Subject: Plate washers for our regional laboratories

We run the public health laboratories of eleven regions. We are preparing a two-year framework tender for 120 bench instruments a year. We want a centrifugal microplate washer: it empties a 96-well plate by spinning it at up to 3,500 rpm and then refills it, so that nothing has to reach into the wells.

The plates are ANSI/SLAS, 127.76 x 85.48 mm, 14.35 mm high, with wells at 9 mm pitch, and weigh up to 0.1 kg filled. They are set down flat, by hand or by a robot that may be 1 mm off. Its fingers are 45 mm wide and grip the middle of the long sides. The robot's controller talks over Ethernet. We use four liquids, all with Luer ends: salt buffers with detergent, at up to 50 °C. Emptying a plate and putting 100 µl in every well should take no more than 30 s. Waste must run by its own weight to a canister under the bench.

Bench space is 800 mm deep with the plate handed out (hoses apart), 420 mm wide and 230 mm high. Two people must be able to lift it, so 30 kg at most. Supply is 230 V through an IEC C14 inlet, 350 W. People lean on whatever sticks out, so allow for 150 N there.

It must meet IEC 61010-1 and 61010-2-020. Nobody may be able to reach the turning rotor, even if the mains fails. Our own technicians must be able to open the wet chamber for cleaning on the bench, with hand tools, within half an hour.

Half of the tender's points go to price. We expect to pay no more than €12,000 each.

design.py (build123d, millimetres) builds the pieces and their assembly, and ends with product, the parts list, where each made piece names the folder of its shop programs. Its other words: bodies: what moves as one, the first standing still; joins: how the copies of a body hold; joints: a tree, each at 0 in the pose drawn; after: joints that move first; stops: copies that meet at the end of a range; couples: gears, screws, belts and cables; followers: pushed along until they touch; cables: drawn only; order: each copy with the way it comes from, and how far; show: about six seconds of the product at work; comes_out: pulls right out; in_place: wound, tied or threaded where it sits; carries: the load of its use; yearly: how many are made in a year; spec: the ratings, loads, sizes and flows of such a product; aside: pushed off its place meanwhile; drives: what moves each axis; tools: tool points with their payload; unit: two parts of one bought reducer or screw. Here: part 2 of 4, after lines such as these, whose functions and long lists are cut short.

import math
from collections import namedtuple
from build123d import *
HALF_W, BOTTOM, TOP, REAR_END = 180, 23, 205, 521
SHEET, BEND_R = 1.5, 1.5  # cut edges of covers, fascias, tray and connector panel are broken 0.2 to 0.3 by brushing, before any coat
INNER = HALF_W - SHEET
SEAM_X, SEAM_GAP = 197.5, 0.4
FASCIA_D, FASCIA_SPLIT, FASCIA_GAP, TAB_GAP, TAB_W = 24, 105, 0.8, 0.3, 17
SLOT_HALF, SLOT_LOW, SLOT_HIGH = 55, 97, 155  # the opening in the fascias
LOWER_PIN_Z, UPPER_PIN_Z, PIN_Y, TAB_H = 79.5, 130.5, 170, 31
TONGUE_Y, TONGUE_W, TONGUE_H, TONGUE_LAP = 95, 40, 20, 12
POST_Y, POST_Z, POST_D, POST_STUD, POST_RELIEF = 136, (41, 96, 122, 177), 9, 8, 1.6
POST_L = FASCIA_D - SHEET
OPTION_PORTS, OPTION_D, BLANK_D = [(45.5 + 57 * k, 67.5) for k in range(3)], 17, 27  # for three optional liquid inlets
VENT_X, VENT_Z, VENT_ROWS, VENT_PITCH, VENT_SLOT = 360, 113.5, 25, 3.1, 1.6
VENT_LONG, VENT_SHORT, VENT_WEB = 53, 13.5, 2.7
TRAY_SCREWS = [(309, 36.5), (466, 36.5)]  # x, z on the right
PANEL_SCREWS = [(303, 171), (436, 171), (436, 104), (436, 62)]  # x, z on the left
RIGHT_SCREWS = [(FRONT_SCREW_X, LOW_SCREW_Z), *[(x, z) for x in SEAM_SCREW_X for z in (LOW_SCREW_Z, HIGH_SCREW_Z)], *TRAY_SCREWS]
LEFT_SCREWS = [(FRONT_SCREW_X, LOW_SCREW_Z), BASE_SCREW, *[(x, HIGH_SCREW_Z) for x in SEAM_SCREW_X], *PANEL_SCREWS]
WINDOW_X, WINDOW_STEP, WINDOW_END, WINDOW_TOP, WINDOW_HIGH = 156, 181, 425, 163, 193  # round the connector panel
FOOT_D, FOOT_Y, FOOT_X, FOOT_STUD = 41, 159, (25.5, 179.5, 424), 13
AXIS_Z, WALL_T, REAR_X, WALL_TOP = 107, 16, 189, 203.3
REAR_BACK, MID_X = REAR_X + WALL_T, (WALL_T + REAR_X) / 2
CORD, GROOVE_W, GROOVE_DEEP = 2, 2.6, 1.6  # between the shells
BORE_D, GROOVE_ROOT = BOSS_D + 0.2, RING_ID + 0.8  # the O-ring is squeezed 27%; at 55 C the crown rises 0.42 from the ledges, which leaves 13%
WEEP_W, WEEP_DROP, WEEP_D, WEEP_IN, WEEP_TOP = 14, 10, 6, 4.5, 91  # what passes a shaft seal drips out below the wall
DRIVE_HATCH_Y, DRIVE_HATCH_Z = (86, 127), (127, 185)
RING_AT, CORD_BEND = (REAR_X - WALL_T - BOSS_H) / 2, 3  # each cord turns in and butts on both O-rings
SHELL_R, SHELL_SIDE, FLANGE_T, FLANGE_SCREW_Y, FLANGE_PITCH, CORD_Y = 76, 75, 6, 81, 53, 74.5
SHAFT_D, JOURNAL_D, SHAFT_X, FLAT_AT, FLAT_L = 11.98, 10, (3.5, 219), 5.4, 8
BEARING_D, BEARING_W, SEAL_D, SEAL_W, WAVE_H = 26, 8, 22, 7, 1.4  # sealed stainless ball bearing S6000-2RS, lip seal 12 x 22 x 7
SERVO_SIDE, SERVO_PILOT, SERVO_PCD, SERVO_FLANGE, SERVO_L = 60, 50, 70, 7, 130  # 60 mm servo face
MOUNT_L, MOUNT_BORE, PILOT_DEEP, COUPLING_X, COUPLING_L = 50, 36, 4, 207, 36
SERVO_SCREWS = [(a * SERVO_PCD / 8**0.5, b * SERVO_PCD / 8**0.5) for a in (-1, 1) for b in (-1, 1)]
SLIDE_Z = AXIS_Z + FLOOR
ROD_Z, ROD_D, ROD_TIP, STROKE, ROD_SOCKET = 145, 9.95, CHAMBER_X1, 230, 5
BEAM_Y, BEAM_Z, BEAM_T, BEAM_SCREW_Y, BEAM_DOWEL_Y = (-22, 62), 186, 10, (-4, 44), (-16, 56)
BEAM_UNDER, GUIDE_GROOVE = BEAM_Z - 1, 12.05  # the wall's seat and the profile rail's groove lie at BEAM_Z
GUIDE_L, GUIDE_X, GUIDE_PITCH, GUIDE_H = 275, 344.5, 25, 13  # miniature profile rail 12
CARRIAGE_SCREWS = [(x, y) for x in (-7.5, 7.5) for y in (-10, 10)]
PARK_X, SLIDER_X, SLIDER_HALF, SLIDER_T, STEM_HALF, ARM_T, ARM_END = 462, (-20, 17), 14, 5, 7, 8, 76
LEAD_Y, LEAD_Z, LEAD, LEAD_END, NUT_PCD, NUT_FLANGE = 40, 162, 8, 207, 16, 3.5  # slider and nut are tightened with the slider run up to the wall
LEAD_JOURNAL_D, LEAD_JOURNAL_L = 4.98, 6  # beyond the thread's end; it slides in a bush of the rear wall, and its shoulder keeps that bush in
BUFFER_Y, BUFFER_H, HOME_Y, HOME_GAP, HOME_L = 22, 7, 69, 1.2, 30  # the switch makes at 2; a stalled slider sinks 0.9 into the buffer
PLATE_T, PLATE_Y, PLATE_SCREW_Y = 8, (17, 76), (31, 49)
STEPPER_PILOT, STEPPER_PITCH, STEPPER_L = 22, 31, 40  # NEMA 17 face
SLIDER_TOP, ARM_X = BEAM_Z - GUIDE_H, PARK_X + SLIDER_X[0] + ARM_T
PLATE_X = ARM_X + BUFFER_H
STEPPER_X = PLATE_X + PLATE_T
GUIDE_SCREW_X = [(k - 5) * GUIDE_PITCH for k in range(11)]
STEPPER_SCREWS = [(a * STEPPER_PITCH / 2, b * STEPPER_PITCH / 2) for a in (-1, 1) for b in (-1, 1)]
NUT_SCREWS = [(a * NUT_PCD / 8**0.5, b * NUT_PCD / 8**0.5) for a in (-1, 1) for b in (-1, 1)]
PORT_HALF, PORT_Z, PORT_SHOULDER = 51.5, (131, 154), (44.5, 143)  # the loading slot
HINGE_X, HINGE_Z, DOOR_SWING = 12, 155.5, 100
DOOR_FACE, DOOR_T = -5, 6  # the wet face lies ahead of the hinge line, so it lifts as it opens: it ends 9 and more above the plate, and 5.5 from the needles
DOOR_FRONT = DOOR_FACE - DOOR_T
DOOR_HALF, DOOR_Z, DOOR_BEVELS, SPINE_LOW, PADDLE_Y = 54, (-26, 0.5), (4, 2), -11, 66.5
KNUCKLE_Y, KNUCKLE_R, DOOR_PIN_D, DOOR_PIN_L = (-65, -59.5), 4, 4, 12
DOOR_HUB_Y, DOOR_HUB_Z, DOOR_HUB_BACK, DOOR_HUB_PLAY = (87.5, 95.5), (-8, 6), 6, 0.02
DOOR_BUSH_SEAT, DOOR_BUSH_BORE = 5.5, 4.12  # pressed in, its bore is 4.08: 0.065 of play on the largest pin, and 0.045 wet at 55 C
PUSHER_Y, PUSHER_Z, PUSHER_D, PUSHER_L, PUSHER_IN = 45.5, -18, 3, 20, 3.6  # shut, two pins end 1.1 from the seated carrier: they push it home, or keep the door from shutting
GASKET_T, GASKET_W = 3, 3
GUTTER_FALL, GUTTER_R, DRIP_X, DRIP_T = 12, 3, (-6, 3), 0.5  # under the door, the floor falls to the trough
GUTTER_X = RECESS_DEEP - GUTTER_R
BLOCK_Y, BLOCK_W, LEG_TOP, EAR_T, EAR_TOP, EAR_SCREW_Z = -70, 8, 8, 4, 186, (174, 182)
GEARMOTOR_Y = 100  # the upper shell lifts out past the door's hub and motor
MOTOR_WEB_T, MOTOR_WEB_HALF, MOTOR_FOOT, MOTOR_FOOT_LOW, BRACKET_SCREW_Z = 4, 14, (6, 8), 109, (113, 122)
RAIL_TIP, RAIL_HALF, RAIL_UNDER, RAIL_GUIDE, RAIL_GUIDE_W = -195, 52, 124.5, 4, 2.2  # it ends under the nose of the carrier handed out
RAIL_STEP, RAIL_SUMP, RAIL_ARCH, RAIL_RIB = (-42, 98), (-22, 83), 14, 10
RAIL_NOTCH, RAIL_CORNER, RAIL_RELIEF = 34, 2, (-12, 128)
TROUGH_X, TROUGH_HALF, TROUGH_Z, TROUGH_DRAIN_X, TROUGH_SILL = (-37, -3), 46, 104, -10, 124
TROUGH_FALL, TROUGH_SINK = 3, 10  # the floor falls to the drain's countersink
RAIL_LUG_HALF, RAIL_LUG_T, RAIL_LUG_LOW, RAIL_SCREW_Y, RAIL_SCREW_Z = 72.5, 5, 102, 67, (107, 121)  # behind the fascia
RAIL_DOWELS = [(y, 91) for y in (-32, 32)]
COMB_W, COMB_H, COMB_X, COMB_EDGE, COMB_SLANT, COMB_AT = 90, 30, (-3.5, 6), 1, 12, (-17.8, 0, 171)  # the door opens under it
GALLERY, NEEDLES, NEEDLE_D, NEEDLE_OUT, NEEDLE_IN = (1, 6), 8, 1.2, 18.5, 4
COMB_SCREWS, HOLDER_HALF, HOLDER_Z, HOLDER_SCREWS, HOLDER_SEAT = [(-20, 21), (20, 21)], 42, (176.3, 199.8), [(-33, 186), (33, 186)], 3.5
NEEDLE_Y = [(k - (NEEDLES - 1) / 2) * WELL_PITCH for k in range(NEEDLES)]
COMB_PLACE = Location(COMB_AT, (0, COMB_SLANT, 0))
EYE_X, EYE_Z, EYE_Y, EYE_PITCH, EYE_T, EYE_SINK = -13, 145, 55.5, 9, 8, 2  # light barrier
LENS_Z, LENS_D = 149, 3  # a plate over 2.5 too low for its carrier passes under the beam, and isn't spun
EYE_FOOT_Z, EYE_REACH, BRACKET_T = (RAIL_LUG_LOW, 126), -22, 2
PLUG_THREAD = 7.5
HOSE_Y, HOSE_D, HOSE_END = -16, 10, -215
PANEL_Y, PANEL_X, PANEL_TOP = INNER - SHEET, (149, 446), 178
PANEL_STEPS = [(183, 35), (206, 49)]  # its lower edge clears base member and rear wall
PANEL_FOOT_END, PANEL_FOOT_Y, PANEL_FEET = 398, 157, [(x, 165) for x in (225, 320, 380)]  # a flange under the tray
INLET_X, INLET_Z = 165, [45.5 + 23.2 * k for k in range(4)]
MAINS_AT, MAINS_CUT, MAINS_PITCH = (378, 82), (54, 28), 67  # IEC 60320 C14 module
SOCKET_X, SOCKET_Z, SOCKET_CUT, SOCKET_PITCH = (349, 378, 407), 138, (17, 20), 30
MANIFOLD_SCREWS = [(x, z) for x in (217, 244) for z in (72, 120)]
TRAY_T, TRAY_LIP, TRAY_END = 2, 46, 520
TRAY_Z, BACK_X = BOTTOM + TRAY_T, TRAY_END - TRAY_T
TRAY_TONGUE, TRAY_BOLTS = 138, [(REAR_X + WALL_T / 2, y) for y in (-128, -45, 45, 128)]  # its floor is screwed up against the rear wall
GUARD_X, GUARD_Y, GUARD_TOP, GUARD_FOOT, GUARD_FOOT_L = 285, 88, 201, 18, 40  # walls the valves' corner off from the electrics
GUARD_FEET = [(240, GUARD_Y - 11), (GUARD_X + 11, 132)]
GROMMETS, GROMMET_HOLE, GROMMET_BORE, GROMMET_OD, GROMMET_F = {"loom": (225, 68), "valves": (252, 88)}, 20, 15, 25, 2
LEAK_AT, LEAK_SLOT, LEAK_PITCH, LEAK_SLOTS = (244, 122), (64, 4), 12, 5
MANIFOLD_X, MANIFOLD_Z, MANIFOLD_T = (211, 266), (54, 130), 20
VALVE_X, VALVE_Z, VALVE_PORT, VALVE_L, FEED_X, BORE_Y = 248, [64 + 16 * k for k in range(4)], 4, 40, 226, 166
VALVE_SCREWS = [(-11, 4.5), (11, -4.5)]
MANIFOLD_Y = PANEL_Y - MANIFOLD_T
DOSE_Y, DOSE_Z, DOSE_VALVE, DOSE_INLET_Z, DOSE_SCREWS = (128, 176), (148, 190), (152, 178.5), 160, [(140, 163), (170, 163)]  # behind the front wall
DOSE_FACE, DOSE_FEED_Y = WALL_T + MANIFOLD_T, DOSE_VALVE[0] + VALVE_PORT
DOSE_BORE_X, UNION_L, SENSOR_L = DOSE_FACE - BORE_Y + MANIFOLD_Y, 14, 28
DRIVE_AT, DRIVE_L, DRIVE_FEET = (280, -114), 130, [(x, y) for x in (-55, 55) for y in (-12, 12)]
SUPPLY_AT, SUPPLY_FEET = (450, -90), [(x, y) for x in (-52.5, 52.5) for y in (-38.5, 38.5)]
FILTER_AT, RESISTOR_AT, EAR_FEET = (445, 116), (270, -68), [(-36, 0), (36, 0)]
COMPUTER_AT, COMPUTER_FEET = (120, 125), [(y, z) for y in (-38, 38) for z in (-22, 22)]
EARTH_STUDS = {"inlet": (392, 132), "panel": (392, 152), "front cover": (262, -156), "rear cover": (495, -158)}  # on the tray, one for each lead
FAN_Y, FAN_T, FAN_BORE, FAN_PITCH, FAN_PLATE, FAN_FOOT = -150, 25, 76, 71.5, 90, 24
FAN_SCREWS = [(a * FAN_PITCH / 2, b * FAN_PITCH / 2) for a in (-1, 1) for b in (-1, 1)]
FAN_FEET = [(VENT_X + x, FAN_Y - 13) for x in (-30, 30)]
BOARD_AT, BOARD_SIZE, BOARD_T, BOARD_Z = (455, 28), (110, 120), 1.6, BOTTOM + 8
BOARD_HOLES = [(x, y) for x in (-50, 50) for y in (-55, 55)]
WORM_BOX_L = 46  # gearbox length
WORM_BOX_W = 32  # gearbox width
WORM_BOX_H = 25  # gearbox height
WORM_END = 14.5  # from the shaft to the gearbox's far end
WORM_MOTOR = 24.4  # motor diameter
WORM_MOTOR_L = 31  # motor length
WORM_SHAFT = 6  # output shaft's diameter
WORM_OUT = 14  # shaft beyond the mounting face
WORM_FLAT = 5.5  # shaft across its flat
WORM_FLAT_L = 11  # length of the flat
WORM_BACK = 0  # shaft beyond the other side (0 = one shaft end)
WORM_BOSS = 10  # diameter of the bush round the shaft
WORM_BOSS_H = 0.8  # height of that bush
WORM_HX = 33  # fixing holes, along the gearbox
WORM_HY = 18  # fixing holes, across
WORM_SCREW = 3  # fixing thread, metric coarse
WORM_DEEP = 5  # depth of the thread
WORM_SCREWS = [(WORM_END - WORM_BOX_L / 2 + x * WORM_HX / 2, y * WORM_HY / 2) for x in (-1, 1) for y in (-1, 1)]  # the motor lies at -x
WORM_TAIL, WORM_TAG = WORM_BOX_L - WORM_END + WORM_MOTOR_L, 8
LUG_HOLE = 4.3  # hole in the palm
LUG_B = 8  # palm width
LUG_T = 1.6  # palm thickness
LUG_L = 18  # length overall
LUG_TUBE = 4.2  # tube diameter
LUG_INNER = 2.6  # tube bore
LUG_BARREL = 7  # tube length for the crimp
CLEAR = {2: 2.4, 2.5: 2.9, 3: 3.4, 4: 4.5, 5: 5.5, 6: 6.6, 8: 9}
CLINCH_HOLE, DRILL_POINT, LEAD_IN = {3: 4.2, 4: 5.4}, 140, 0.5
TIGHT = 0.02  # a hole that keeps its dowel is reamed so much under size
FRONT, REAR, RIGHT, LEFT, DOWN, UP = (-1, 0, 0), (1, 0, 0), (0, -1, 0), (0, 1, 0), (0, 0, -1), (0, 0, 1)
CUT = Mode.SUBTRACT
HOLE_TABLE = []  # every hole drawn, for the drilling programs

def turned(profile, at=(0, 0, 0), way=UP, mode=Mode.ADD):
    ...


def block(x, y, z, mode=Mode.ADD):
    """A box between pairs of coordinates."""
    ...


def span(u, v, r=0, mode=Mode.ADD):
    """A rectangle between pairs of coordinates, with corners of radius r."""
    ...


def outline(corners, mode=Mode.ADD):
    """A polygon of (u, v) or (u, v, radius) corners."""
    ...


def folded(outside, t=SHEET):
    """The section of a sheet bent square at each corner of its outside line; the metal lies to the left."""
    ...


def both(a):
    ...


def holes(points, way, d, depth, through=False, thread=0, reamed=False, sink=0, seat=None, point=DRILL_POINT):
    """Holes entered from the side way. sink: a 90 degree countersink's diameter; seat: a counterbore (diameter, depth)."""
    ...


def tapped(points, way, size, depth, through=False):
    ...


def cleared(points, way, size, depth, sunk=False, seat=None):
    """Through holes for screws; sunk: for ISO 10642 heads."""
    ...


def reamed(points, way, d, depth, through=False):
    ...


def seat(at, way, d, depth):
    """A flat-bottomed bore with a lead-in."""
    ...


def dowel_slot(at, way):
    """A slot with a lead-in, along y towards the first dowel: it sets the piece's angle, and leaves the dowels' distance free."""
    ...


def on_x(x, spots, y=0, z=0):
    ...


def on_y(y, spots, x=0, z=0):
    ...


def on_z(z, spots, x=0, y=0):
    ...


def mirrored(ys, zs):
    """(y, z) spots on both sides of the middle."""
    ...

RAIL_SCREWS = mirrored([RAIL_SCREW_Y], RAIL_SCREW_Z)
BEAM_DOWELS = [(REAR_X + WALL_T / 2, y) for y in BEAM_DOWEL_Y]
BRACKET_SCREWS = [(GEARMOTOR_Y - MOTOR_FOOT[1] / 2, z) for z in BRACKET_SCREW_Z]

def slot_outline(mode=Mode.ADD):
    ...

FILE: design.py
def make_loader_beam():
    """Two dowels place it on the rear wall, one in a hole and one in a slot, and a groove places the profile rail on it."""
    top, (hole, slot) = BEAM_Z + BEAM_T, on_z(BEAM_Z, BEAM_DOWELS)
    with BuildPart() as beam:
        with BuildSketch(Plane.XY.offset(BEAM_UNDER)):
            span((REAR_X, BACK_X), BEAM_Y)
            span((REAR_BACK + 15, PLATE_X - 15), (14, BEAM_Y[1] - 12), 10, CUT)
        extrude(amount=top - BEAM_UNDER)
        block((REAR_X, REAR_BACK + 1), BEAM_Y, (BEAM_UNDER, BEAM_Z), CUT)
        block((REAR_X, BACK_X), both(GUIDE_GROOVE / 2), (BEAM_UNDER, BEAM_Z), CUT)
        reamed([hole], DOWN, 4, BEAM_T, True)
        dowel_slot(slot, DOWN)
        tapped([(GUIDE_X + x, 0, BEAM_Z) for x in GUIDE_SCREW_X], DOWN, 3, BEAM_T, True)
        cleared([(REAR_X + WALL_T / 2, y, top) for y in BEAM_SCREW_Y], UP, 5, BEAM_T)
        cleared([(PLATE_X + PLATE_T / 2, y, top) for y in PLATE_SCREW_Y], UP, 4, top - BEAM_UNDER)
        tapped([(BACK_X, y, BEAM_Z + BEAM_T / 2) for y in BEAM_SCREW_Y], REAR, 4, 9.5)
    return beam.part


def make_slider():
    """Hangs under the carriage, whose middle is x = 0; it carries the rod and the lead nut."""
    (x0, x1), under, low = SLIDER_X, SLIDER_TOP - SLIDER_T, ROD_Z - STEM_HALF
    with BuildPart() as slider:
        for half, z0, z1 in ((STEM_HALF, low, under), (SLIDER_HALF, under, SLIDER_TOP)):  # stem and flange, each with the nut's arm
            with BuildSketch(Plane.XY.offset(z0)):
                outline([(x0, -half), (x1, -half), (x1, half), (x0 + ARM_T, half, 4.5), (x0 + ARM_T, ARM_END), (x0, ARM_END)])
            extrude(amount=z1 - z0)
        holes([(x0, 0, ROD_Z)], FRONT, CLEAR[5], x1 - x0, True, seat=(10.5, ROD_SOCKET))  # the rod floats 0.25 each way; its screw is tightened last, with the slider run up to the bush
        holes([(x0, LEAD_Y, LEAD_Z)], FRONT, 10.4, ARM_T, True)
        tapped(on_x(x0, NUT_SCREWS, LEAD_Y, LEAD_Z), FRONT, 3, ARM_T, True)
        cleared(on_z(SLIDER_TOP, CARRIAGE_SCREWS), UP, 3, SLIDER_T)
    return slider.part


def make_motor_plate():
    with BuildPart() as plate:
        with BuildSketch(Plane.YZ.offset(PLATE_X)):
            outline([(PLATE_Y[0], BEAM_UNDER), (PLATE_Y[0], LEAD_Z - 22, 3), (PLATE_Y[1], LEAD_Z - 22, 3), (PLATE_Y[1], BEAM_UNDER, 3)])
        extrude(amount=PLATE_T)
        seat((STEPPER_X, LEAD_Y, LEAD_Z), REAR, STEPPER_PILOT + 0.1, PLATE_T)
        cleared(on_x(STEPPER_X, STEPPER_SCREWS, LEAD_Y, LEAD_Z), REAR, 3, PLATE_T)
        tapped([(STEPPER_X, BUFFER_Y, LEAD_Z)], REAR, 3, PLATE_T, True)
        holes([(STEPPER_X, HOME_Y, LEAD_Z)], REAR, 8, PLATE_T, True, thread=1)  # inductive switch M8 x 1
        tapped([(PLATE_X + PLATE_T / 2, y, BEAM_UNDER) for y in PLATE_SCREW_Y], UP, 4, 10.5)
    return plate.part


# ================================================================ door: door, hinge block and motor bracket have their origin on the hinge line
def hub_bore():
    """The door motor's shaft, with its flat downward."""
    r = (WORM_SHAFT + DOOR_HUB_PLAY) / 2
    with BuildSketch(mode=Mode.PRIVATE) as bore:
        Circle(r)
        span(both(r), (-r, r - WORM_FLAT - 2 * DOOR_HUB_PLAY), mode=CUT)
    return bore.sketch


def make_door():
    """Leaf, switch paddle and hub are one piece, so that the switches see the door itself. Open, its wet face falls 10 degrees to the hinge, away from the needles."""
    (low, high), (right, _), (_, left), (foot, head) = DOOR_Z, KNUCKLE_Y, DOOR_HUB_Y, DOOR_BEVELS
    with BuildPart() as door:
        with BuildSketch(Plane.YZ.offset(DOOR_FRONT)):  # the notches pass the light barrier
            outline([(right, high), (right, SPINE_LOW, 2), (-DOOR_HALF, SPINE_LOW, 3.5), (-DOOR_HALF, low, 2), (DOOR_HALF, low, 2), (DOOR_HALF, SPINE_LOW, 3.5),
                     (PADDLE_Y, SPINE_LOW, 3.5), (PADDLE_Y, low, 2), (left, low, 2), (left, high)])
        extrude(amount=DOOR_T)
        with BuildSketch(Plane.XZ):  # both long edges of the front are bevelled
            for z, bevel, inward in ((low, foot, 1), (high, head, -1)):
                outline([(DOOR_FRONT, z), (DOOR_FRONT + bevel, z), (DOOR_FRONT, z + inward * bevel)])
        extrude(amount=left, both=True, mode=CUT)
        with BuildSketch(Plane.XZ.offset(-KNUCKLE_Y[1])):
            span((DOOR_FACE, 0), both(KNUCKLE_R))
            Circle(KNUCKLE_R)
        extrude(amount=KNUCKLE_Y[1] - right)
        hub, hub_l = Plane.XZ.offset(-left), left - DOOR_HUB_Y[0]
        with BuildSketch(hub):
            outline([(DOOR_FACE, DOOR_HUB_Z[0]), *[(DOOR_HUB_BACK, z, KNUCKLE_R) for z in DOOR_HUB_Z], (DOOR_FACE, DOOR_HUB_Z[1])])
        extrude(amount=hub_l)
        holes([(0, left, 0)], LEFT, 2 * WORM_FLAT - WORM_SHAFT, hub_l, True, sink=WORM_SHAFT + 2 * LEAD_IN)  # the broach's pilot
        with BuildSketch(hub):
            add(hub_bore())
        extrude(amount=hub_l, mode=CUT)
        tapped([(0, sum(DOOR_HUB_Y) / 2, DOOR_HUB_Z[0])], DOWN, 4, -DOOR_HUB_Z[0] - WORM_SHAFT / 4, True)
        reamed([(0, right, 0)], RIGHT, DOOR_PIN_D - TIGHT, KNUCKLE_Y[1] - right, True)
        reamed(on_x(DOOR_FACE, mirrored([PUSHER_Y], [PUSHER_Z])), REAR, PUSHER_D - TIGHT, PUSHER_IN + 0.5)
    return door.part


def make_hinge_block():
    """An ear on the wall's face above the door's recess, and a leg that enters the recess."""
    face, back, top = -HINGE_X, WALL_T - HINGE_X, EAR_TOP - HINGE_Z
    with BuildPart() as hinge:
        with BuildSketch(Plane.XZ):
            outline([(face - EAR_T, -back, 2), (back, -back, 2), (back, LEG_TOP, 2), (face, LEG_TOP, 4.5), (face, top), (face - EAR_T, top, 2)])
        extrude(amount=BLOCK_W / 2, both=True)
        reamed([(0, BLOCK_W / 2, 0)], LEFT, DOOR_BUSH_SEAT, BLOCK_W, True)
        cleared([(face, 0, z - HINGE_Z) for z in EAR_SCREW_Z], REAR, 3, EAR_T)
    return hinge.part


def make_door_motor_bracket():
    """Its foot lies on the front wall under the window, and its web reaches through it; the gear motor's face lies on y = 0."""
    face, front, back, half = -HINGE_X, -HINGE_X - MOTOR_FOOT[0], WORM_BOX_L - WORM_END, MOTOR_WEB_HALF
    low, sill = MOTOR_FOOT_LOW - HINGE_Z, DRIVE_HATCH_Z[0] - HINGE_Z
    with BuildPart() as bracket:
        with BuildSketch(Plane.XZ):
            outline([(front, low), (face, low), (face, sill + 5, 4.5), (back, -half, 3), (back, half, 3), (front, half, 3)])
            Circle(WORM_BOSS / 2 + 0.5, mode=CUT)
        extrude(amount=MOTOR_WEB_T)
        block((front, face), (-MOTOR_FOOT[1], 0), (low, sill))
        cleared([(-x, -MOTOR_WEB_T, z) for x, z in WORM_SCREWS], RIGHT, WORM_SCREW, MOTOR_WEB_T, sunk=True)
        cleared(on_x(front, BRACKET_SCREWS, -GEARMOTOR_Y, -HINGE_Z), FRONT, 3, MOTOR_FOOT[0])
    return bracket.part


def make_drip_lip():
    """Bedded in sealant in the gutter under the door; it leads drips over the rail's joint into the trough."""
    with BuildPart() as lip:
        with BuildSketch():
            span([x - GUTTER_X for x in DRIP_X], both(TROUGH_HALF - GUTTER_R), 1)
        extrude(amount=DRIP_T)
    return lip.part


def make_door_gasket():
    """Extra soft closed-cell silicone sponge, 15 kPa when squeezed: it takes 0.1 N m to shut the door."""
    with BuildPart() as gasket:
        with BuildSketch(Plane.YZ):
            span(both(PORT_HALF + GASKET_W), (PORT_Z[0] - GASKET_W, HINGE_Z + DOOR_Z[1]), 3)  # it ends at the door's upper edge, which so doesn't dig into it
            slot_outline(mode=CUT)
        extrude(amount=GASKET_T)
    return gasket.part


# ================================================================ rail and comb
def make_loading_rail():
    """Two dowels place it on the front wall, one in a hole and one in a slot."""
    hole, slot = on_x(0, RAIL_DOWELS)
    (step_x, step_z), (sump_x, sump_z), top = RAIL_STEP, RAIL_SUMP, SLIDE_Z + RAIL_GUIDE
    side = [(RAIL_TIP, top), (RAIL_TIP, RAIL_UNDER), (step_x, RAIL_UNDER, RAIL_ARCH), (step_x, step_z), (sump_x, step_z), (sump_x, sump_z), (0, sump_z), (0, top)]
    with BuildPart() as trough:  # priming trough; its floor rises from the drain to every side
        with BuildSketch(Plane.XY.offset(TROUGH_Z)):
            span(TROUGH_X, both(TROUGH_HALF), 6.5)
        extrude(amount=top)
        near, far = TROUGH_SINK / 2, 2 * TROUGH_HALF
        turned([(near, -1), (far, -1), (far, (far - near) * math.tan(math.radians(TROUGH_FALL))), (near, 0)], (TROUGH_DRAIN_X, 0, TROUGH_Z), UP, CUT)
    with BuildPart() as rail:
        with BuildSketch(Plane.XZ):
            outline(side)
        extrude(amount=RAIL_HALF, both=True)
        with BuildSketch(Plane.XY.offset(RAIL_LUG_LOW)):  # two lugs take the screws, outside the drum
            lug = [(sump_x, RAIL_HALF), (-RAIL_LUG_T, RAIL_HALF, 6.5), (-RAIL_LUG_T, RAIL_LUG_HALF), (0, RAIL_LUG_HALF)]
            outline(lug + [(c[0], -c[1], *c[2:]) for c in lug[::-1]])
        extrude(amount=RAIL_RELIEF[1] - RAIL_LUG_LOW)
        with BuildSketch(Plane.XY.offset(RAIL_UNDER)):  # the arch is left as a rib on each side
            span((step_x - 2 * RAIL_ARCH, step_x), both(RAIL_HALF - RAIL_RIB), 6.5)
        extrude(amount=step_z - RAIL_UNDER, mode=CUT)
        block((RAIL_TIP, 0), both(RAIL_HALF - RAIL_GUIDE_W), (SLIDE_Z, top), CUT)  # slideway between two guides
        block((RAIL_RELIEF[0], 0), both(RAIL_HALF), (RAIL_RELIEF[1], top), CUT)  # the door swings past
        with BuildSketch(Plane.XY.offset(RAIL_UNDER)), Locations((RAIL_TIP, 0)):  # finger notch
            Circle(RAIL_NOTCH / 2)
        extrude(amount=top, mode=CUT)
        tip = rail.edges().filter_by(Axis.Z).group_by(Axis.X)[0]
        fillet([edge for edge in tip if edge.center().Z < SLIDE_Z], RAIL_CORNER)  # the tip's corners, and those of its notch
        add(trough.part, mode=CUT)
        block((RAIL_RELIEF[0], 0), both(TROUGH_HALF), (TROUGH_SILL, top), CUT)  # its back lies under the drip lip
        holes([(TROUGH_DRAIN_X, 0, TROUGH_Z)], UP, 6, TROUGH_Z - sump_z, True, sink=TROUGH_SINK)
        tapped([(TROUGH_DRAIN_X, 0, sump_z)], DOWN, 8, 9)
        cleared(on_x(0, RAIL_SCREWS), REAR, 4, RAIL_LUG_T)
        reamed([hole], REAR, 4, 7)
        dowel_slot(slot, REAR)
    return rail.part


def make_comb():
    """Eight needles at the 9 mm pitch of a 96-well plate leave it at x = 0, z = 0."""
    with BuildPart() as comb:
        with BuildSketch(Plane.YZ.offset(COMB_X[0])):
            span(both(COMB_W / 2), (0, COMB_H), 2)
        extrude(amount=COMB_X[1] - COMB_X[0])
        chamfer(comb.edges().group_by(Axis.X)[0], COMB_EDGE)
        for side in (-1, 1):
            holes([(GALLERY[0], side * COMB_W / 2, GALLERY[1])], (0, side, 0), 4.2, COMB_W / 2, True)
            tapped([(GALLERY[0], side * COMB_W / 2, GALLERY[1])], (0, side, 0), 5, PLUG_THREAD + 1.5)
        holes([(0, y, 0) for y in NEEDLE_Y], DOWN, NEEDLE_D + 0.05, GALLERY[1] - 1, True)
        cleared(on_x(COMB_X[0], COMB_SCREWS), FRONT, 3, COMB_X[1] - COMB_X[0])
    return comb.part


COMB_SEAT = Plane(COMB_PLACE * Plane.YZ.offset(COMB_X[1]).location)  # the slanted face between comb and holder


def make_comb_holder():
    deep = 12
    with BuildPart() as holder:
        with BuildSketch(Plane.YZ):
            span(both(HOLDER_HALF), HOLDER_Z, 3)
        extrude(amount=-deep)
        cleared(on_x(-deep, HOLDER_SCREWS), FRONT, 4, deep, seat=(8, deep - HOLDER_SEAT))
        split(bisect_by=COMB_SEAT, keep=Keep.TOP)
        tapped([tuple(COMB_SEAT.from_local_coords(p)) for p in COMB_SCREWS], tuple(-COMB_SEAT.z_dir), 3, 9, True)
    return holder.part


def make_left_eye_bracket():
    """Its foot lies on the rail's lug, under the same two screws."""
    (low, high), back = EYE_FOOT_Z, -RAIL_LUG_T
    neck, head, top = back - 2.5 * BRACKET_T, RAIL_RELIEF[1] + 1, LENS_Z + LENS_D / 2 + BRACKET_T
    with BuildPart() as bracket:
        with BuildSketch(Plane.XY.offset(low)):
            folded([(EYE_REACH, EYE_Y), (back, EYE_Y), (back, RAIL_LUG_HALF)], BRACKET_T)
        extrude(amount=high - low)
        fillet(bracket.edges().filter_by(Axis.X).group_by(Axis.Y)[-1], 3)
        with BuildSketch(Plane.XZ.offset(-EYE_Y)):
            outline([(EYE_REACH, high), (neck, high), (neck, head), (back, head), (back, top, 2), (EYE_REACH, top, 2)])
        extrude(amount=-BRACKET_T)
        with BuildSketch(Plane.XZ.offset(-EYE_Y)):
            with Locations((EYE_X, LENS_Z)):
                Circle(LENS_D / 2)
            with Locations((EYE_X - 5.7, 118), (EYE_X - 1.3, 118)):
                SlotOverall(14, 2.4, rotation=90)
        extrude(amount=-BRACKET_T, mode=CUT)
        with BuildSketch(Plane.YZ.offset(back)), Locations(*[(RAIL_SCREW_Y, z) for z in RAIL_SCREW_Z]):
            Circle(CLEAR[4] / 2)
        extrude(amount=-BRACKET_T, mode=CUT)
        tapped([(EYE_X + x, EYE_Y + BRACKET_T, EYE_Z) for x in both(EYE_PITCH / 2)], LEFT, 2, BRACKET_T, True)
    return bracket.part


def make_right_eye_bracket():
    start = len(HOLE_TABLE)
    left = make_left_eye_bracket()
    HOLE_TABLE[start:] = [h._replace(at=(h.at[0], -h.at[1], h.at[2]), way=RIGHT) for h in HOLE_TABLE[start:]]
    with BuildPart() as bracket:
        add(left)
        mirror(about=Plane.XZ, mode=Mode.REPLACE)
    return bracket.part


# ================================================================ fascias and covers
def post_profile():
    r = POST_D / 2
    return [(0, -POST_STUD), (1.9, -POST_STUD), (2.5, 0.6 - POST_STUD), (2.5, -POST_RELIEF), (1.9, -POST_RELIEF), (1.9, 0), (r, 0), (r, POST_L - LEAD_IN), (r - LEAD_IN, POST_L), (0, POST_L)]


def make_fascia_post():
    with BuildPart() as post:
        turned(post_profile())
        holes([(0, 0, POST_L)], UP, 6.1, 3.1)  # magnet
        holes([(POST_D / 2, 0, 5)], REAR, 2.5, POST_D, True)  # a tommy bar tightens it
    return post.part


def fascia(edge_z, lid_z, pin_z, notch_z):
    """A shallow box, open at edge_z and closed at lid_z, with a return tab on each side that carries a locating pin."""
    way, zone = math.copysign(1, lid_z - edge_z), SHEET + BEND_R
    back, root, relief = -FASCIA_GAP, -TAB_GAP - zone, 1.5
    with BuildPart() as box:
        with BuildSketch(Plane.XY.offset(edge_z)):  # front and sides
            folded([(back, HALF_W), (-FASCIA_D, HALF_W), (-FASCIA_D, -HALF_W), (back, -HALF_W)])
        extrude(amount=lid_z - way * zone - edge_z)
        with BuildSketch(Plane.XZ):  # lid
            line = [(back, lid_z), (-FASCIA_D, lid_z), (-FASCIA_D, lid_z - way * 10)]
            folded(line if way > 0 else line[::-1])
        extrude(amount=HALF_W - zone, both=True)
        block((zone - FASCIA_D, back), both(INNER - 0.3), (lid_z, lid_z - way * SHEET))
        for side in (-1, 1):
            wall = (side * INNER, side * HALF_W)
            block((zone - FASCIA_D, back), wall, (lid_z - way * zone, lid_z))  # the sides close the corners
            block((root - 1, 0), wall, (pin_z - TAB_H / 2 - relief, pin_z + TAB_H / 2 + relief), CUT)
            with BuildSketch(Plane.XY.offset(pin_z)):
                line = [(root - 2, side * HALF_W), (-TAB_GAP, side * HALF_W), (-TAB_GAP, side * (HALF_W - TAB_W))]
                folded(line if side < 0 else line[::-1])
            extrude(amount=TAB_H / 2, both=True)
        with BuildSketch(Plane.YZ.offset(-FASCIA_D)):  # the rail passes
            span(both(SLOT_HALF), (edge_z - way * 10, notch_z), 4 if way > 0 else 1.5)
        extrude(amount=SHEET, mode=CUT)
    return box.part


def make_upper_fascia():
    return fascia(FASCIA_SPLIT + 0.2, TOP, UPPER_PIN_Z, SLOT_HIGH)


def make_lower_fascia():
    box = fascia(FASCIA_SPLIT - 0.2, BOTTOM, LOWER_PIN_Z, SLOT_LOW)
    with BuildPart() as lower:
        add(box)
        with BuildSketch(Plane.XY.offset(BOTTOM)):  # the trough's hose passes
            span((TROUGH_DRAIN_X - HOSE_D / 2 - 1, 10), (HOSE_Y - 9, HOSE_Y + 9), 3)
        extrude(amount=SHEET, mode=CUT)
    return lower.part


def make_fascia_tongue():
    """Spot welded inside the lower fascia; the upper one laps over it."""
    with BuildPart() as tongue:
        with BuildSketch(Plane.YZ):
            span(both(TONGUE_W / 2), (-TONGUE_LAP, TONGUE_H - TONGUE_LAP), 4)
        extrude(amount=SHEET)
    return tongue.part


def cover(x0, x1):
    """An inverted U with its screw holes, less its share of the connector panel's window."""
    with BuildPart() as hood:
        with BuildSketch(Plane.YZ.offset(x0)):
            folded([(HALF_W, BOTTOM), (HALF_W, TOP), (-HALF_W, TOP), (-HALF_W, BOTTOM)])
        extrude(amount=x1 - x0)
        with BuildSketch(Plane.XZ.offset(-HALF_W)):
            outline([(WINDOW_X, 0), (WINDOW_END, 0), (WINDOW_END, WINDOW_TOP, 8), (WINDOW_STEP, WINDOW_TOP, 5), (WINDOW_STEP, WINDOW_HIGH, 5), (WINDOW_X, WINDOW_HIGH, 5)])
            with Locations(*LEFT_SCREWS):
                Circle(CLEAR[4] / 2)
        extrude(amount=SHEET, mode=CUT)
        with BuildSketch(Plane.XZ.offset(INNER)), Locations(*RIGHT_SCREWS):
            Circle(CLEAR[4] / 2)
        extrude(amount=SHEET, mode=CUT)
    return hood.part


def make_front_cover():
    hood = cover(0, SEAM_X - SEAM_GAP / 2)
    with BuildPart() as front:
        add(hood)
        with BuildSketch(Plane.XZ.offset(INNER)), Locations(*OPTION_PORTS):
            Circle(OPTION_D / 2)
        extrude(amount=SHEET, mode=CUT)
    return front.part


def make_blank():
    """Taped behind a port that isn't used."""
    with BuildPart() as blank:
        with BuildSketch():
            Circle(BLANK_D / 2)
        extrude(amount=SHEET)
    return blank.part


VENT_COLUMNS = [(-(VENT_LONG + VENT_SHORT) / 2 - VENT_WEB, VENT_SHORT), (0, VENT_LONG), ((VENT_LONG + VENT_SHORT) / 2 + VENT_WEB, VENT_SHORT)]


def make_rear_cover():
    hood = cover(SEAM_X + SEAM_GAP / 2, REAR_END)
    with BuildPart() as rear:
        add(hood)
        with BuildSketch(Plane.XZ.offset(INNER)):
            for x, length in VENT_COLUMNS:
                with Locations((VENT_X + x, VENT_Z)), GridLocations(0, VENT_PITCH, 1, VENT_ROWS):
                    Rectangle(length, VENT_SLOT)
        extrude(amount=SHEET, mode=CUT)
    return rear.part


def make_connector_panel():
    (x0, x1), ((xa, za), (xb, zb)), low = PANEL_X, PANEL_STEPS, BOTTOM + BEND_R
    with BuildPart() as panel:
        with BuildSketch(Plane.XZ.offset(-INNER)):
            outline([(x0, za, 2), (xa, za), (xa, zb), (xb, zb), (xb, low), (x1, low, 2), (x1, PANEL_TOP, 2), (REAR_X - 2, PANEL_TOP, 2), (REAR_X - 2, WINDOW_HIGH + 6, 2), (x0, WINDOW_HIGH + 6, 2)])
            for spots, d in (([(INLET_X, z) for z in INLET_Z], CLEAR[6]), (MANIFOLD_SCREWS, CLEAR[4]), (PANEL_SCREWS, CLINCH_HOLE[4]), (MAINS_SCREWS + SOCKET_SCREWS, CLINCH_HOLE[3])):
                with Locations(*spots):
                    Circle(d / 2, mode=CUT)
            with Locations(MAINS_AT):
                RectangleRounded(*MAINS_CUT, 1.5, mode=CUT)
            with Locations(*[(x, SOCKET_Z) for x in SOCKET_X]):
                RectangleRounded(*SOCKET_CUT, 1, mode=CUT)
        extrude(amount=SHEET)
        with BuildSketch(Plane.YZ.offset(xb)):  # its foot is screwed up against the tray
            folded([(PANEL_FOOT_Y, BOTTOM - SHEET), (INNER, BOTTOM - SHEET), (INNER, low + 1)])
        extrude(amount=PANEL_FOOT_END - xb)
        with BuildSketch(Plane.XY.offset(BOTTOM)), Locations(*PANEL_FEET):
            Circle(CLEAR[4] / 2)
        extrude(amount=-SHEET, mode=CUT)
    return panel.part

MAINS_SCREWS = [(MAINS_AT[0] + x, MAINS_AT[1]) for x in both(MAINS_PITCH / 2)]
SOCKET_SCREWS = [(x, SOCKET_Z + z) for x in SOCKET_X for z in both(SOCKET_PITCH / 2)]


# ================================================================ rear bay
def around(at, spots):
    return [(at[0] + a, at[1] + b) for a, b in spots]


UNDER_M4 = around(DRIVE_AT, DRIVE_FEET) + FAN_FEET + GUARD_FEET  # screwed from below the tray
EAR_NUTS = around(FILTER_AT, EAR_FEET) + around(RESISTOR_AT, EAR_FEET)
REAR_FEET = [(FOOT_X[2], y) for y in both(FOOT_Y)]
BACK_SCREWS = [(y, BEAM_Z + BEAM_T / 2) for y in BEAM_SCREW_Y] + around(COMPUTER_AT, COMPUTER_FEET)


def make_tray():
    zone = 2 * TRAY_T
    x0, x1, y0, y1 = REAR_BACK + 0.2, TRAY_END - zone, zone - INNER, PANEL_Y - zone
    with BuildPart() as tray:
        with BuildSketch(Plane.XZ.offset(-y0)):  # floor and back
            folded([(x0, BOTTOM), (TRAY_END, BOTTOM), (TRAY_END, WALL_TOP)], TRAY_T)
        extrude(amount=y0 - y1)
        with BuildSketch(Plane.YZ.offset(x0)):  # side lips
            folded([(-INNER, TRAY_LIP), (-INNER, BOTTOM), (PANEL_Y, BOTTOM), (PANEL_Y, TRAY_LIP)], TRAY_T)
        extrude(amount=x1 - x0)
        with BuildSketch(Plane.YZ.offset(BACK_X)):  # the back fills the cover
            outline([(0.3 - INNER, TRAY_LIP + 2), (INNER - 0.3, TRAY_LIP + 2), (INNER - 0.3, WALL_TOP, 2), (0.3 - INNER, WALL_TOP, 2)])
        extrude(amount=TRAY_T)
        with BuildSketch(Plane.XY.offset(BOTTOM)):  # the tongue under the rear wall, notched at its weep hole
            span((REAR_X + 0.2, x0 + 10), both(TRAY_TONGUE), 3)
            span((REAR_X - 10, REAR_X + 2 * WEEP_IN + 2), both(WEEP_D), 3, CUT)
        extrude(amount=TRAY_T)
        with BuildSketch(Plane.XY.offset(BOTTOM)):
            with Locations(LEAK_AT), GridLocations(0, LEAK_PITCH, 1, LEAK_SLOTS):  # a leak at the valves leaves here
                SlotOverall(*LEAK_SLOT)
            for spots, d in ((TRAY_BOLTS, CLEAR[5]), (PANEL_FEET, CLINCH_HOLE[4]), (UNDER_M4, CLEAR[4]), (around(SUPPLY_AT, SUPPLY_FEET), CLEAR[3]), (around(BOARD_AT, BOARD_HOLES), CLINCH_HOLE[3]), ([*EAR_NUTS, *EARTH_STUDS.values()], 4), (REAR_FEET, CLEAR[8])):
                with Locations(*spots):
                    Circle(d / 2)
        extrude(amount=TRAY_T, mode=CUT)
        with BuildSketch(Plane.YZ.offset(BACK_X)):
            with Locations(*BACK_SCREWS[:2]):  # wide, so that the back doesn't pull the beam aside
                Circle(CLEAR[5] / 2)
            with Locations(*BACK_SCREWS[2:]):
                Circle(CLEAR[4] / 2)
            with Locations((-70, VENT_Z)), GridLocations(56, 8, 2, 10):  # the cooling air leaves here
                SlotOverall(50, 3)
        extrude(amount=TRAY_T, mode=CUT)
        with BuildSketch(Plane.XZ.offset(INNER)), Locations(*TRAY_SCREWS):
            Circle(CLINCH_HOLE[4] / 2)
        extrude(amount=-TRAY_T, mode=CUT)
    return tray.part


def make_fan_bracket():
    with BuildPart() as bracket:
        with BuildSketch(Plane.YZ.offset(VENT_X)):
            folded([(FAN_Y - FAN_FOOT, TRAY_Z), (FAN_Y + SHEET, TRAY_Z), (FAN_Y + SHEET, VENT_Z + FAN_PLATE / 2)])
        extrude(amount=FAN_PLATE / 2, both=True)
        with BuildSketch(Plane.XZ.offset(-FAN_Y)), Locations((VENT_X, VENT_Z)):
            Circle(FAN_BORE / 2)
            with Locations(*FAN_SCREWS):
                Circle(CLINCH_HOLE[4] / 2)
        extrude(amount=-SHEET, mode=CUT)
        with BuildSketch(Plane.XY.offset(TRAY_Z)), Locations(*FAN_FEET):
            Circle(CLINCH_HOLE[4] / 2)
        extrude(amount=SHEET, mode=CUT)
    return bracket.part


def make_splash_guard():
    """With rear wall and connector panel it shuts the valves in, away from the mains. It is bedded on the tray in sealant."""
    (foot_x, _), (_, foot_y), half, relief = *GUARD_FEET, GUARD_FOOT_L / 2, 1.5
    rise, lip = TRAY_Z + SHEET + BEND_R, PANEL_Y - TRAY_T - 0.3
    with BuildPart() as guard:
        with BuildSketch(Plane.XY.offset(TRAY_Z)):
            folded([(REAR_BACK + 0.3, GUARD_Y), (GUARD_X, GUARD_Y), (GUARD_X, PANEL_Y - 0.3)])
        extrude(amount=GUARD_TOP - TRAY_Z)
        with BuildSketch(Plane.YZ.offset(GUARD_X)):  # clears the tray's lip
            outline([(lip - TRAY_T, TRAY_Z), (PANEL_Y, TRAY_Z), (PANEL_Y, TRAY_LIP + 0.5), (lip, TRAY_LIP + 0.5), (lip, TRAY_Z + TRAY_T)])
        extrude(amount=-SHEET, mode=CUT)
        block((foot_x - half - relief, foot_x + half + relief), (GUARD_Y, GUARD_Y + SHEET), (TRAY_Z, rise), CUT)
        block((GUARD_X - SHEET, GUARD_X), (foot_y - half - relief, foot_y + half + relief), (TRAY_Z, rise), CUT)
        with BuildSketch(Plane.YZ.offset(foot_x)):  # both feet turn to the dry side
            folded([(GUARD_Y - GUARD_FOOT, TRAY_Z), (GUARD_Y + SHEET, TRAY_Z), (GUARD_Y + SHEET, rise + 1)])
        extrude(amount=half, both=True)
        with BuildSketch(Plane.XZ.offset(-foot_y)):
            folded([(GUARD_X - SHEET, rise + 1), (GUARD_X - SHEET, TRAY_Z), (GUARD_X + GUARD_FOOT, TRAY_Z)])
        extrude(amount=half, both=True)
        with BuildSketch(Plane.XY.offset(TRAY_Z)), Locations(*GUARD_FEET):
            Circle(CLINCH_HOLE[4] / 2)
        extrude(amount=SHEET, mode=CUT)
        with BuildSketch(Plane.XZ.offset(-GUARD_Y)), Locations(*GROMMETS.values()):
            Circle(GROMMET_HOLE / 2)
        extrude(amount=-SHEET, mode=CUT)
    return guard.part


def make_dosing_block():
    """The pump feeds an upright gallery, with the pressure sensor at its foot. The dosing valve opens it to the comb for a time worked out from that pressure."""
    y, z = DOSE_VALVE
    foot, outlet = (DOSE_BORE_X, DOSE_FEED_Y, DOSE_Z[0]), (DOSE_BORE_X, DOSE_Y[0], z)
    with BuildPart() as dosing:
        with BuildSketch(Plane.YZ.offset(WALL_T)):
            span(DOSE_Y, DOSE_Z, 2)
        extrude(amount=MANIFOLD_T)
        for mouth, way, length in ((foot, DOWN, z - DOSE_Z[0]), (outlet, RIGHT, y - VALVE_PORT - DOSE_Y[0])):
            holes([mouth], way, 4.2, length + 1)
            tapped([mouth], way, 5, 6.5)
        tapped([(DOSE_FACE, DOSE_FEED_Y, DOSE_INLET_Z)], REAR, 5, 5.5)
        holes([(DOSE_FACE, y + side, z) for side in both(VALVE_PORT)], REAR, 2, DOSE_FACE - DOSE_BORE_X, True)
        tapped(on_x(DOSE_FACE, VALVE_SCREWS, y, z), REAR, 2.5, 6)
        cleared(on_x(DOSE_FACE, DOSE_SCREWS), REAR, 4, MANIFOLD_T)
    return dosing.part


def make_valve_manifold():
    """Each inlet feeds one valve; all valves open into an upright gallery that leads to the pump."""
    (x0, _), (z0, z1), reach = MANIFOLD_X, MANIFOLD_Z, BORE_Y - MANIFOLD_Y
    with BuildPart() as manifold:
        with BuildSketch(Plane.XZ.offset(-PANEL_Y)):
            span(MANIFOLD_X, MANIFOLD_Z, 2)
        extrude(amount=MANIFOLD_T)
        feeds = [(x0, BORE_Y, z) for z in VALVE_Z]
        holes(feeds, FRONT, 4.2, VALVE_X - VALVE_PORT + 1 - x0)
        tapped(feeds, FRONT, 5, PLUG_THREAD + 1.5)
        for z, way in ((z0, DOWN), (z1, UP)):
            holes([(VALVE_X + VALVE_PORT, BORE_Y, z)], way, 4.2, (z1 - z0) / 2, True)
            tapped([(VALVE_X + VALVE_PORT, BORE_Y, z)], way, 5, PLUG_THREAD + 1.5)
        tapped([(FEED_X, MANIFOLD_Y, z) for z in VALVE_Z], RIGHT, 5, 5.5)
        holes([(VALVE_X + x, MANIFOLD_Y, z) for x in both(VALVE_PORT) for z in VALVE_Z], RIGHT, 2, reach, True)
        tapped([p for z in VALVE_Z for p in on_y(MANIFOLD_Y, VALVE_SCREWS, VALVE_X, z)], RIGHT, 2.5, 6)
        tapped(on_y(PANEL_Y, MANIFOLD_SCREWS), LEFT, 4, 9.5)
    return manifold.part


def make_control_board():
    with BuildPart() as board:
        with BuildSketch():
            Rectangle(*BOARD_SIZE)
            with Locations(*BOARD_HOLES):
                Circle(1.6, mode=CUT)
        extrude(amount=BOARD_T)
    return board.part


# ================================================================ bought parts
HEADS = {  # diameter and height of the head, and the key's size
    "ISO4762": {2: (3.8, 2, 1.5), 2.5: (4.5, 2.5, 2), 3: (5.5, 3, 2.5), 4: (7, 4, 3), 5: (8.5, 5, 4)},
    "ISO7380": {2.5: (4.7, 1.5, 1.5), 3: (5.7, 1.65, 2), 4: (7.6, 2.2, 2.5)},
    "ISO7045": {4: (8, 3.1, 4.4)},
    "ISO10642": {3: (6.72, 1.86, 2), 8: (17.92, 4.96, 5)},
    "ISO4026": {4: (0, 0, 2), 5: (0, 0, 2.5)},
}
SCREWS = {  # those in rotor, carriers, loader, door and pump are set with medium threadlocker; it fills the wet threads and the hubs' bores, and keeps buffer out of them
    "Cover screw": "ISO7045 M4x8", "Frame screw": "ISO10642 M8x30", "Rail screw": "ISO4762 M4x16", "Cap screw": "ISO10642 M3x8",
    "Ledge screw": "ISO4762 M5x20", "Flange screw": "ISO4762 M4x16", "Spigot screw": "ISO4762 M3x12", "Servo screw": "ISO4762 M5x70",
    "Rotor set screw": "ISO4026 M5x16", "Stop screw": "ISO4762 M3x12", "Tab screw": "ISO7380 M2.5x6", "Beam screw": "ISO4762 M5x20",
    "Guide screw": "ISO4762 M3x10", "Carriage screw": "ISO4762 M3x8", "Nut screw": "ISO4762 M3x10", "Rod screw": "ISO4762 M5x45",
    "Plate screw": "ISO4762 M4x20", "Stepper screw": "ISO4762 M3x12", "Ear screw": "ISO4762 M3x10", "Gear motor screw": "ISO10642 M3x8",
    "Pin set screw": "ISO4026 M4x5", "Holder screw": "ISO4762 M4x12", "Comb screw": "ISO7380 M3x16", "Bracket screw": "ISO4762 M3x12",
    "Eye screw": "ISO4762 M2x8", "Tray screw": "ISO4762 M5x12", "Floor screw": "ISO7380 M4x6", "Pump screw": "ISO4762 M4x6",
    "Supply screw": "ISO7380 M3x4", "Board screw": "ISO4762 M3x8", "Fan screw": "ISO7380 M4x30", "Back screw": "ISO7380 M4x10",
    "Manifold screw": "ISO7380 M4x10", "Valve screw": "ISO4762 M2.5x10", "Socket screw": "ISO7380 M3x8", "Accelerometer screw": "ISO4762 M3x8",
    "Switch screw": "ISO4762 M2x6", "Damper screw": "ISO7380 M4x12", "Dosing screw": "ISO4762 M4x30",
}


def hexagon(across, z0, z1, mode=Mode.ADD):
    with Locations((0, 0, z0)):
        corners = [(across / 3**0.5 * math.cos(k * math.pi / 3), across / 3**0.5 * math.sin(k * math.pi / 3), z0) for k in range(6)]
    add(Solid.extrude(Face(Wire.make_polygon(corners)), (0, 0, z1 - z0)), mode=mode)


def rod_of(d, z0, z1, at=(0, 0, 0), way=UP, mode=Mode.ADD):
    turned([(0, z0), (d / 2, z0), (d / 2, z1), (0, z1)], at, way, mode)


def make_screw(name):
    standard, size = name.split(" M")
    d, length = map(float, size.split("x"))
    (across, high, key), r = HEADS[standard][d], d / 2
    head = {"ISO4762": [(r, 0), (across / 2, 0), (across / 2, high), (0, high)],
            "ISO7380": [(r, 0), (across / 2, 0), (across / 2, 0.15 * high), (0.43 * across, 0.5 * high), (0.33 * across, 0.8 * high), (0.2 * across, high), (0, high)],
            "ISO7045": [(r, 0), (across / 2, 0), (across / 2, 0.45 * high), (0.44 * across, 0.75 * high), (0.3 * across, high), (0, high)],
            "ISO10642": [(r, -high), (across / 2, 0), (0, 0)], "ISO4026": [(r, 0), (0, 0)]}[standard]
    with BuildPart() as screw:
        turned([(0, -length), (0.8 * r, -length), (r, 0.2 * r - length), *head])
        if standard == "ISO7045":  # cross recess
            for wing in (Plane.XZ, Plane.YZ):
                with BuildSketch(wing):
                    outline([(-key / 2, high), (-0.15 * key, 0.3 * high), (0.15 * key, 0.3 * high), (key / 2, high)])
                extrude(amount=0.5, both=True, mode=CUT)
        else:
            hexagon(key, head[-1][1] - 0.4 * d, head[-1][1], CUT)
    return screw.part


def make_round(*steps, bore=0):
    """A plain round part from (diameter, from, to) steps along z."""
    with BuildPart() as part:
        for step in steps:
            rod_of(*step)
        if bore:
            rod_of(bore, min(s[1] for s in steps), max(s[2] for s in steps), mode=CUT)
    return part.part


def make_dowel(d, length):
    with BuildPart() as dowel:
        turned([(0, 0), (0.4 * d, 0), (d / 2, 0.1 * d), (d / 2, length - 0.1 * d), (0.4 * d, length), (0, length)])
    return dowel.part


def make_nut(d, across, high):
    with BuildPart() as nut:
        hexagon(across, 0, high)
        rod_of(d, 0, high, mode=CUT)
    return nut.part


def make_locknut(d, across, high, collar):
    """With a nylon insert."""
    with BuildPart() as nut:
        add(make_nut(d, across, high))
        turned([(d / 2, high), (0.47 * across, high), (0.4 * across, high + collar), (d / 2, high + collar)])
    return nut.part


def make_seal_cord():
    """It lies in its groove on the left of the drum."""
    ends = BORE_D / 2
    with BuildLine() as line:
        FilletPolyline((-RING_AT, ends), (-RING_AT, CORD_Y), (RING_AT, CORD_Y), (RING_AT, ends), radius=CORD_BEND)
    with BuildPart() as cord:
        with BuildSketch(Plane((-RING_AT, ends, 0), z_dir=LEFT)):
            Circle(CORD / 2)
        sweep(path=line.wire())
    return cord.part


def make_o_ring(bore, cord):
    with BuildPart() as ring:
        Torus((bore + cord) / 2, cord / 2)
    return ring.part


def make_lip_seal(shaft, outside, width):
    """Its back lies on z = 0 and its lip faces the liquid. Lip and rim are as sold: 0.3 and 0.2 tight."""
    r, big = (shaft - 0.3) / 2, (outside + 0.2) / 2
    with BuildPart() as seal:
        turned([(r + 1.5, 0), (big - 0.3, 0), (big, 0.5), (big, width), (big - 1, width), (big - 1, 2), (r + 2, 2), (r + 2, 0.9 * width), (r + 1, 0.9 * width), (r, 0.7 * width)])
    return seal.part


def make_wave_washer():
    """25.6 x 21.4 x 0.3 at its working height; free it is 3.2 high."""
    wave = (WAVE_H - 0.3) / 2
    rim = lambda r: Edge.make_spline([(r * math.cos(a), r * math.sin(a), wave + wave * math.cos(3 * a)) for a in (math.radians(10 * k) for k in range(36))], periodic=True)
    with BuildPart() as washer:
        extrude(Face.make_surface_from_curves(rim(10.7), rim(12.8)), amount=0.3, dir=UP)
    return washer.part


def make_circlip(groove):
    r = groove / 2
    with BuildPart() as clip:
        with BuildSketch():
            with Locations((0, 0.36)):
                Circle(r + 1.44)
            span(both(4.2), (-r - 2.4, 1.8 - r))
            Circle(r, mode=CUT)
            span(both(1.2), (-r - 3, 0), mode=CUT)
            with Locations((-2.7, -r - 1.2), (2.7, -r - 1.2)):
                Circle(0.75, mode=CUT)
        extrude(amount=1)
    return clip.part


def make_coupling():
    with BuildPart() as coupling:
        rod_of(25, 0, COUPLING_L)
        for z0, z1 in ((0, 11), (14, 16), (17, 19), (20, 22), (25, COUPLING_L)):  # clamp hubs and bellows
            rod_of(30, z0, z1)
        rod_of(JOURNAL_D, 0, 11, mode=CUT)
        rod_of(20, 11, 25, mode=CUT)
        rod_of(14, 25, COUPLING_L, mode=CUT)
        for z in (5.5, COUPLING_L - 5.5):
            rod_of(5.5, 6, 15, (0, 10.5, z), FRONT, CUT)
    return coupling.part


def make_servo():
    """Its face lies on z = 0, the body below, the plugs at -x."""
    half = SERVO_SIDE / 2
    with BuildPart() as servo:
        with BuildSketch():
            RectangleRounded(SERVO_SIDE, SERVO_SIDE, 3)
            with Locations(*SERVO_SCREWS):
                Circle(2.75, mode=CUT)
        extrude(amount=-SERVO_FLANGE)
        with BuildSketch(Plane.XY.offset(-SERVO_FLANGE)):
            Rectangle(SERVO_SIDE, SERVO_SIDE)
            with GridLocations(SERVO_SIDE, SERVO_SIDE, 2, 2):
                RectangleRounded(23, 23, 6, mode=CUT)
        extrude(amount=SERVO_FLANGE - SERVO_L)
        rod_of(SERVO_PILOT - 0.03, 0, 3)
        rod_of(14.2, -12, 3, mode=CUT)
        for z in (-45, 15 - SERVO_L):  # power and encoder plugs
            block((-half - 12, -half), (-10, 10), (z - 8, z + 8))
    return servo.part


def make_profile_rail():
    with BuildPart() as rail:
        block(both(GUIDE_L / 2), both(6), (0, 8))
        for side in (-1, 1):
            block(both(GUIDE_L / 2), (side * 5, side * 6), (4.5, 6.5), CUT)
        for x in GUIDE_SCREW_X:
            turned([(0, 0), (1.75, 0), (1.75, 3.5), (3, 3.5), (3, 8), (0, 8)], (x, 0, 0), mode=CUT)
    return rail.part


def make_carriage():
    with BuildPart() as carriage:
        block(both(17.35), both(13.5), (3, GUIDE_H))
        block(both(17.35), both(6.05), (3, 8.05), CUT)
        for side in (-1, 1):
            block(both(17.35), (side * 5.05, side * 6.05), (4.55, 6.45))
        for spot in on_z(GUIDE_H, CARRIAGE_SCREWS):
            rod_of(3, -3.5, 0, spot, mode=CUT)
    return carriage.part


def make_stepper():
    with BuildPart() as stepper:
        block(both(21.15), both(21.15), (-STEPPER_L, 0))
        chamfer(stepper.edges().filter_by(Axis.Z), 4.5)
        rod_of(STEPPER_PILOT, 0, 2)
        rod_of(30, -STEPPER_L - 10, -STEPPER_L)  # encoder
        rod_of(8.2, -7, 2, mode=CUT)
        for spot in on_z(0, STEPPER_SCREWS):
            rod_of(3, -4.5, 0, spot, mode=CUT)
    return stepper.part


def make_lead_screw():
    r, j, end = 7.98 / 2, LEAD_JOURNAL_D / 2, STEPPER_X - LEAD_END
    tip = end + LEAD_JOURNAL_L
    with BuildPart() as screw:
        turned([(0, -6.9), (r, -6.9), (r, end), (j, end), (j, tip - LEAD_IN), (j - LEAD_IN, tip), (0, tip)])
    return screw.part


def make_lead_nut():
    with BuildPart() as nut:
        rod_of(10.2, -1.5 - NUT_FLANGE, 10)
        rod_of(22, -NUT_FLANGE, 0)
        rod_of(8.1, -5, 10, mode=CUT)
        for spot in on_z(0, NUT_SCREWS):
            rod_of(3.5, -NUT_FLANGE, 0, spot, mode=CUT)
    return nut.part


def make_worm_gearbox():
    mid = WORM_END - WORM_BOX_L / 2
    with BuildPart() as gearbox:
        with Locations((mid, 0, -WORM_BOX_H / 2)):
            Box(WORM_BOX_L, WORM_BOX_W, WORM_BOX_H)
        fillet(gearbox.edges().filter_by(Axis.Z), 3)
        with BuildSketch(Plane.XY.offset(-2)):
            with Locations((mid, 0)):
                RectangleRounded(WORM_BOX_L, WORM_BOX_W, 3)
                RectangleRounded(WORM_BOX_L - 0.8, WORM_BOX_W - 0.8, 2.6, mode=Mode.SUBTRACT)
        extrude(amount=-0.4, mode=Mode.SUBTRACT)  # the joint under the cover plate
        with Locations((0, 0, WORM_BOSS_H / 2)):
            Cylinder(WORM_BOSS / 2, WORM_BOSS_H)
        with Locations((0, 0, -WORM_BOX_H / 2)):
            Cylinder(WORM_SHAFT / 2 + 0.05, 2 * WORM_BOX_H, mode=Mode.SUBTRACT)
        with Locations(*[(mid + x * WORM_HX / 2, y * WORM_HY / 2, -WORM_DEEP / 2) for x in (-1, 1) for y in (-1, 1)]):
            Cylinder(WORM_SCREW / 2, WORM_DEEP, mode=Mode.SUBTRACT)
    return gearbox.part


def make_worm_motor():
    back = WORM_END - WORM_BOX_L - WORM_MOTOR_L
    with BuildPart() as motor:
        with Locations(Location((back + WORM_MOTOR_L / 2, 0, -WORM_BOX_H / 2), (0, 90, 0))):
            Cylinder(WORM_MOTOR / 2, WORM_MOTOR_L)
        fillet(motor.faces().sort_by(Axis.X)[0].edges(), 1.5)
        with Locations(Location((back - WORM_TAG / 2, 0, -WORM_BOX_H / 2), (0, 90, 0))):
            Cylinder(WORM_MOTOR / 4, WORM_TAG)  # the encoder
    return motor.part


def make_worm_tags():
    back = WORM_END - WORM_BOX_L - WORM_MOTOR_L
    with BuildPart() as tags:
        with Locations((back - 4, WORM_MOTOR * 0.33, -WORM_BOX_H / 2), (back - 4, -WORM_MOTOR * 0.33, -WORM_BOX_H / 2)):
            Box(8, 0.5, 2.8)
            Cylinder(0.6, 3, rotation=(90, 0, 0), mode=Mode.SUBTRACT)
    return tags.part


def make_worm_shaft():
    with BuildPart() as shaft:
        with Locations((0, 0, (WORM_OUT - WORM_BOX_H - WORM_BACK) / 2)):
            Cylinder(WORM_SHAFT / 2, WORM_OUT + WORM_BOX_H + WORM_BACK)
        chamfer(shaft.edges().filter_by(GeomType.CIRCLE), 0.4)
        with Locations((WORM_FLAT, 0, WORM_OUT - WORM_FLAT_L / 2)):
            Box(WORM_SHAFT, WORM_SHAFT, WORM_FLAT_L, mode=Mode.SUBTRACT)
        if WORM_BACK:
            with Locations((WORM_FLAT, 0, WORM_FLAT_L / 2 - WORM_BOX_H - WORM_BACK)):
                Box(WORM_SHAFT, WORM_SHAFT, WORM_FLAT_L, mode=Mode.SUBTRACT)
    return shaft.part


def make_ring_terminal():
    end = LUG_L - LUG_B / 2
    with BuildPart() as lug:
        with BuildSketch():
            Circle(LUG_B / 2)
            with Locations((LUG_B / 4, 0)):
                Rectangle(LUG_B / 2 + 0.2, LUG_B)
            Circle(LUG_HOLE / 2, mode=Mode.SUBTRACT)
        extrude(amount=LUG_T)
        with BuildSketch(Plane.YZ.offset(LUG_B / 2)):  # the flat palm opens into the tube
            with Locations((0, LUG_T / 2)):
                RectangleRounded(LUG_B, LUG_T, 0.2 * LUG_T)
        with BuildSketch(Plane.YZ.offset(end - LUG_BARREL)):
            with Locations((0, LUG_TUBE / 2)):
                RectangleRounded(LUG_TUBE, LUG_TUBE, LUG_TUBE / 2 - 0.02)  # as good as round
        loft()
        with BuildSketch(Plane.YZ.offset(end - LUG_BARREL)):
            with Locations((0, LUG_TUBE / 2)):
                Circle(LUG_TUBE / 2)
        extrude(amount=LUG_BARREL)
        with BuildSketch(Plane.YZ.offset(end)):
            with Locations((0, LUG_TUBE / 2)):
                Circle(LUG_INNER / 2)
        extrude(amount=-LUG_BARREL, mode=Mode.SUBTRACT)
        with Locations((end - LUG_BARREL + 1.3, 0, LUG_TUBE)):
            Cylinder(0.8, LUG_TUBE, mode=Mode.SUBTRACT)  # to see that the wire is home
    return lug.part


def make_cable_saddle():
    """Its pad lies on z = 0; leads pass along x."""
    with BuildPart() as saddle:
        block(both(8), both(23), (0, 2))
        with BuildSketch(Plane.YZ):
            span(both(21.5), (0.5, 13.5), 3)
            span(both(20), (2, 12), 1.5, CUT)
            span(both(0.5), (10, 15), mode=CUT)
        extrude(amount=4, both=True)
    return saddle.part


def make_eye():
    with BuildPart() as eye:
        block(both(7), both(6), (0, EYE_T))
        for x in both(EYE_PITCH / 2):
            rod_of(2.2, 0, EYE_T, (x, 0, 0), mode=CUT)
            rod_of(4, EYE_T - EYE_SINK, EYE_T, (x, 0, 0), mode=CUT)
        rod_of(LENS_D, 0, 0.5, (0, LENS_Z - EYE_Z, 0), mode=CUT)
    return eye.part
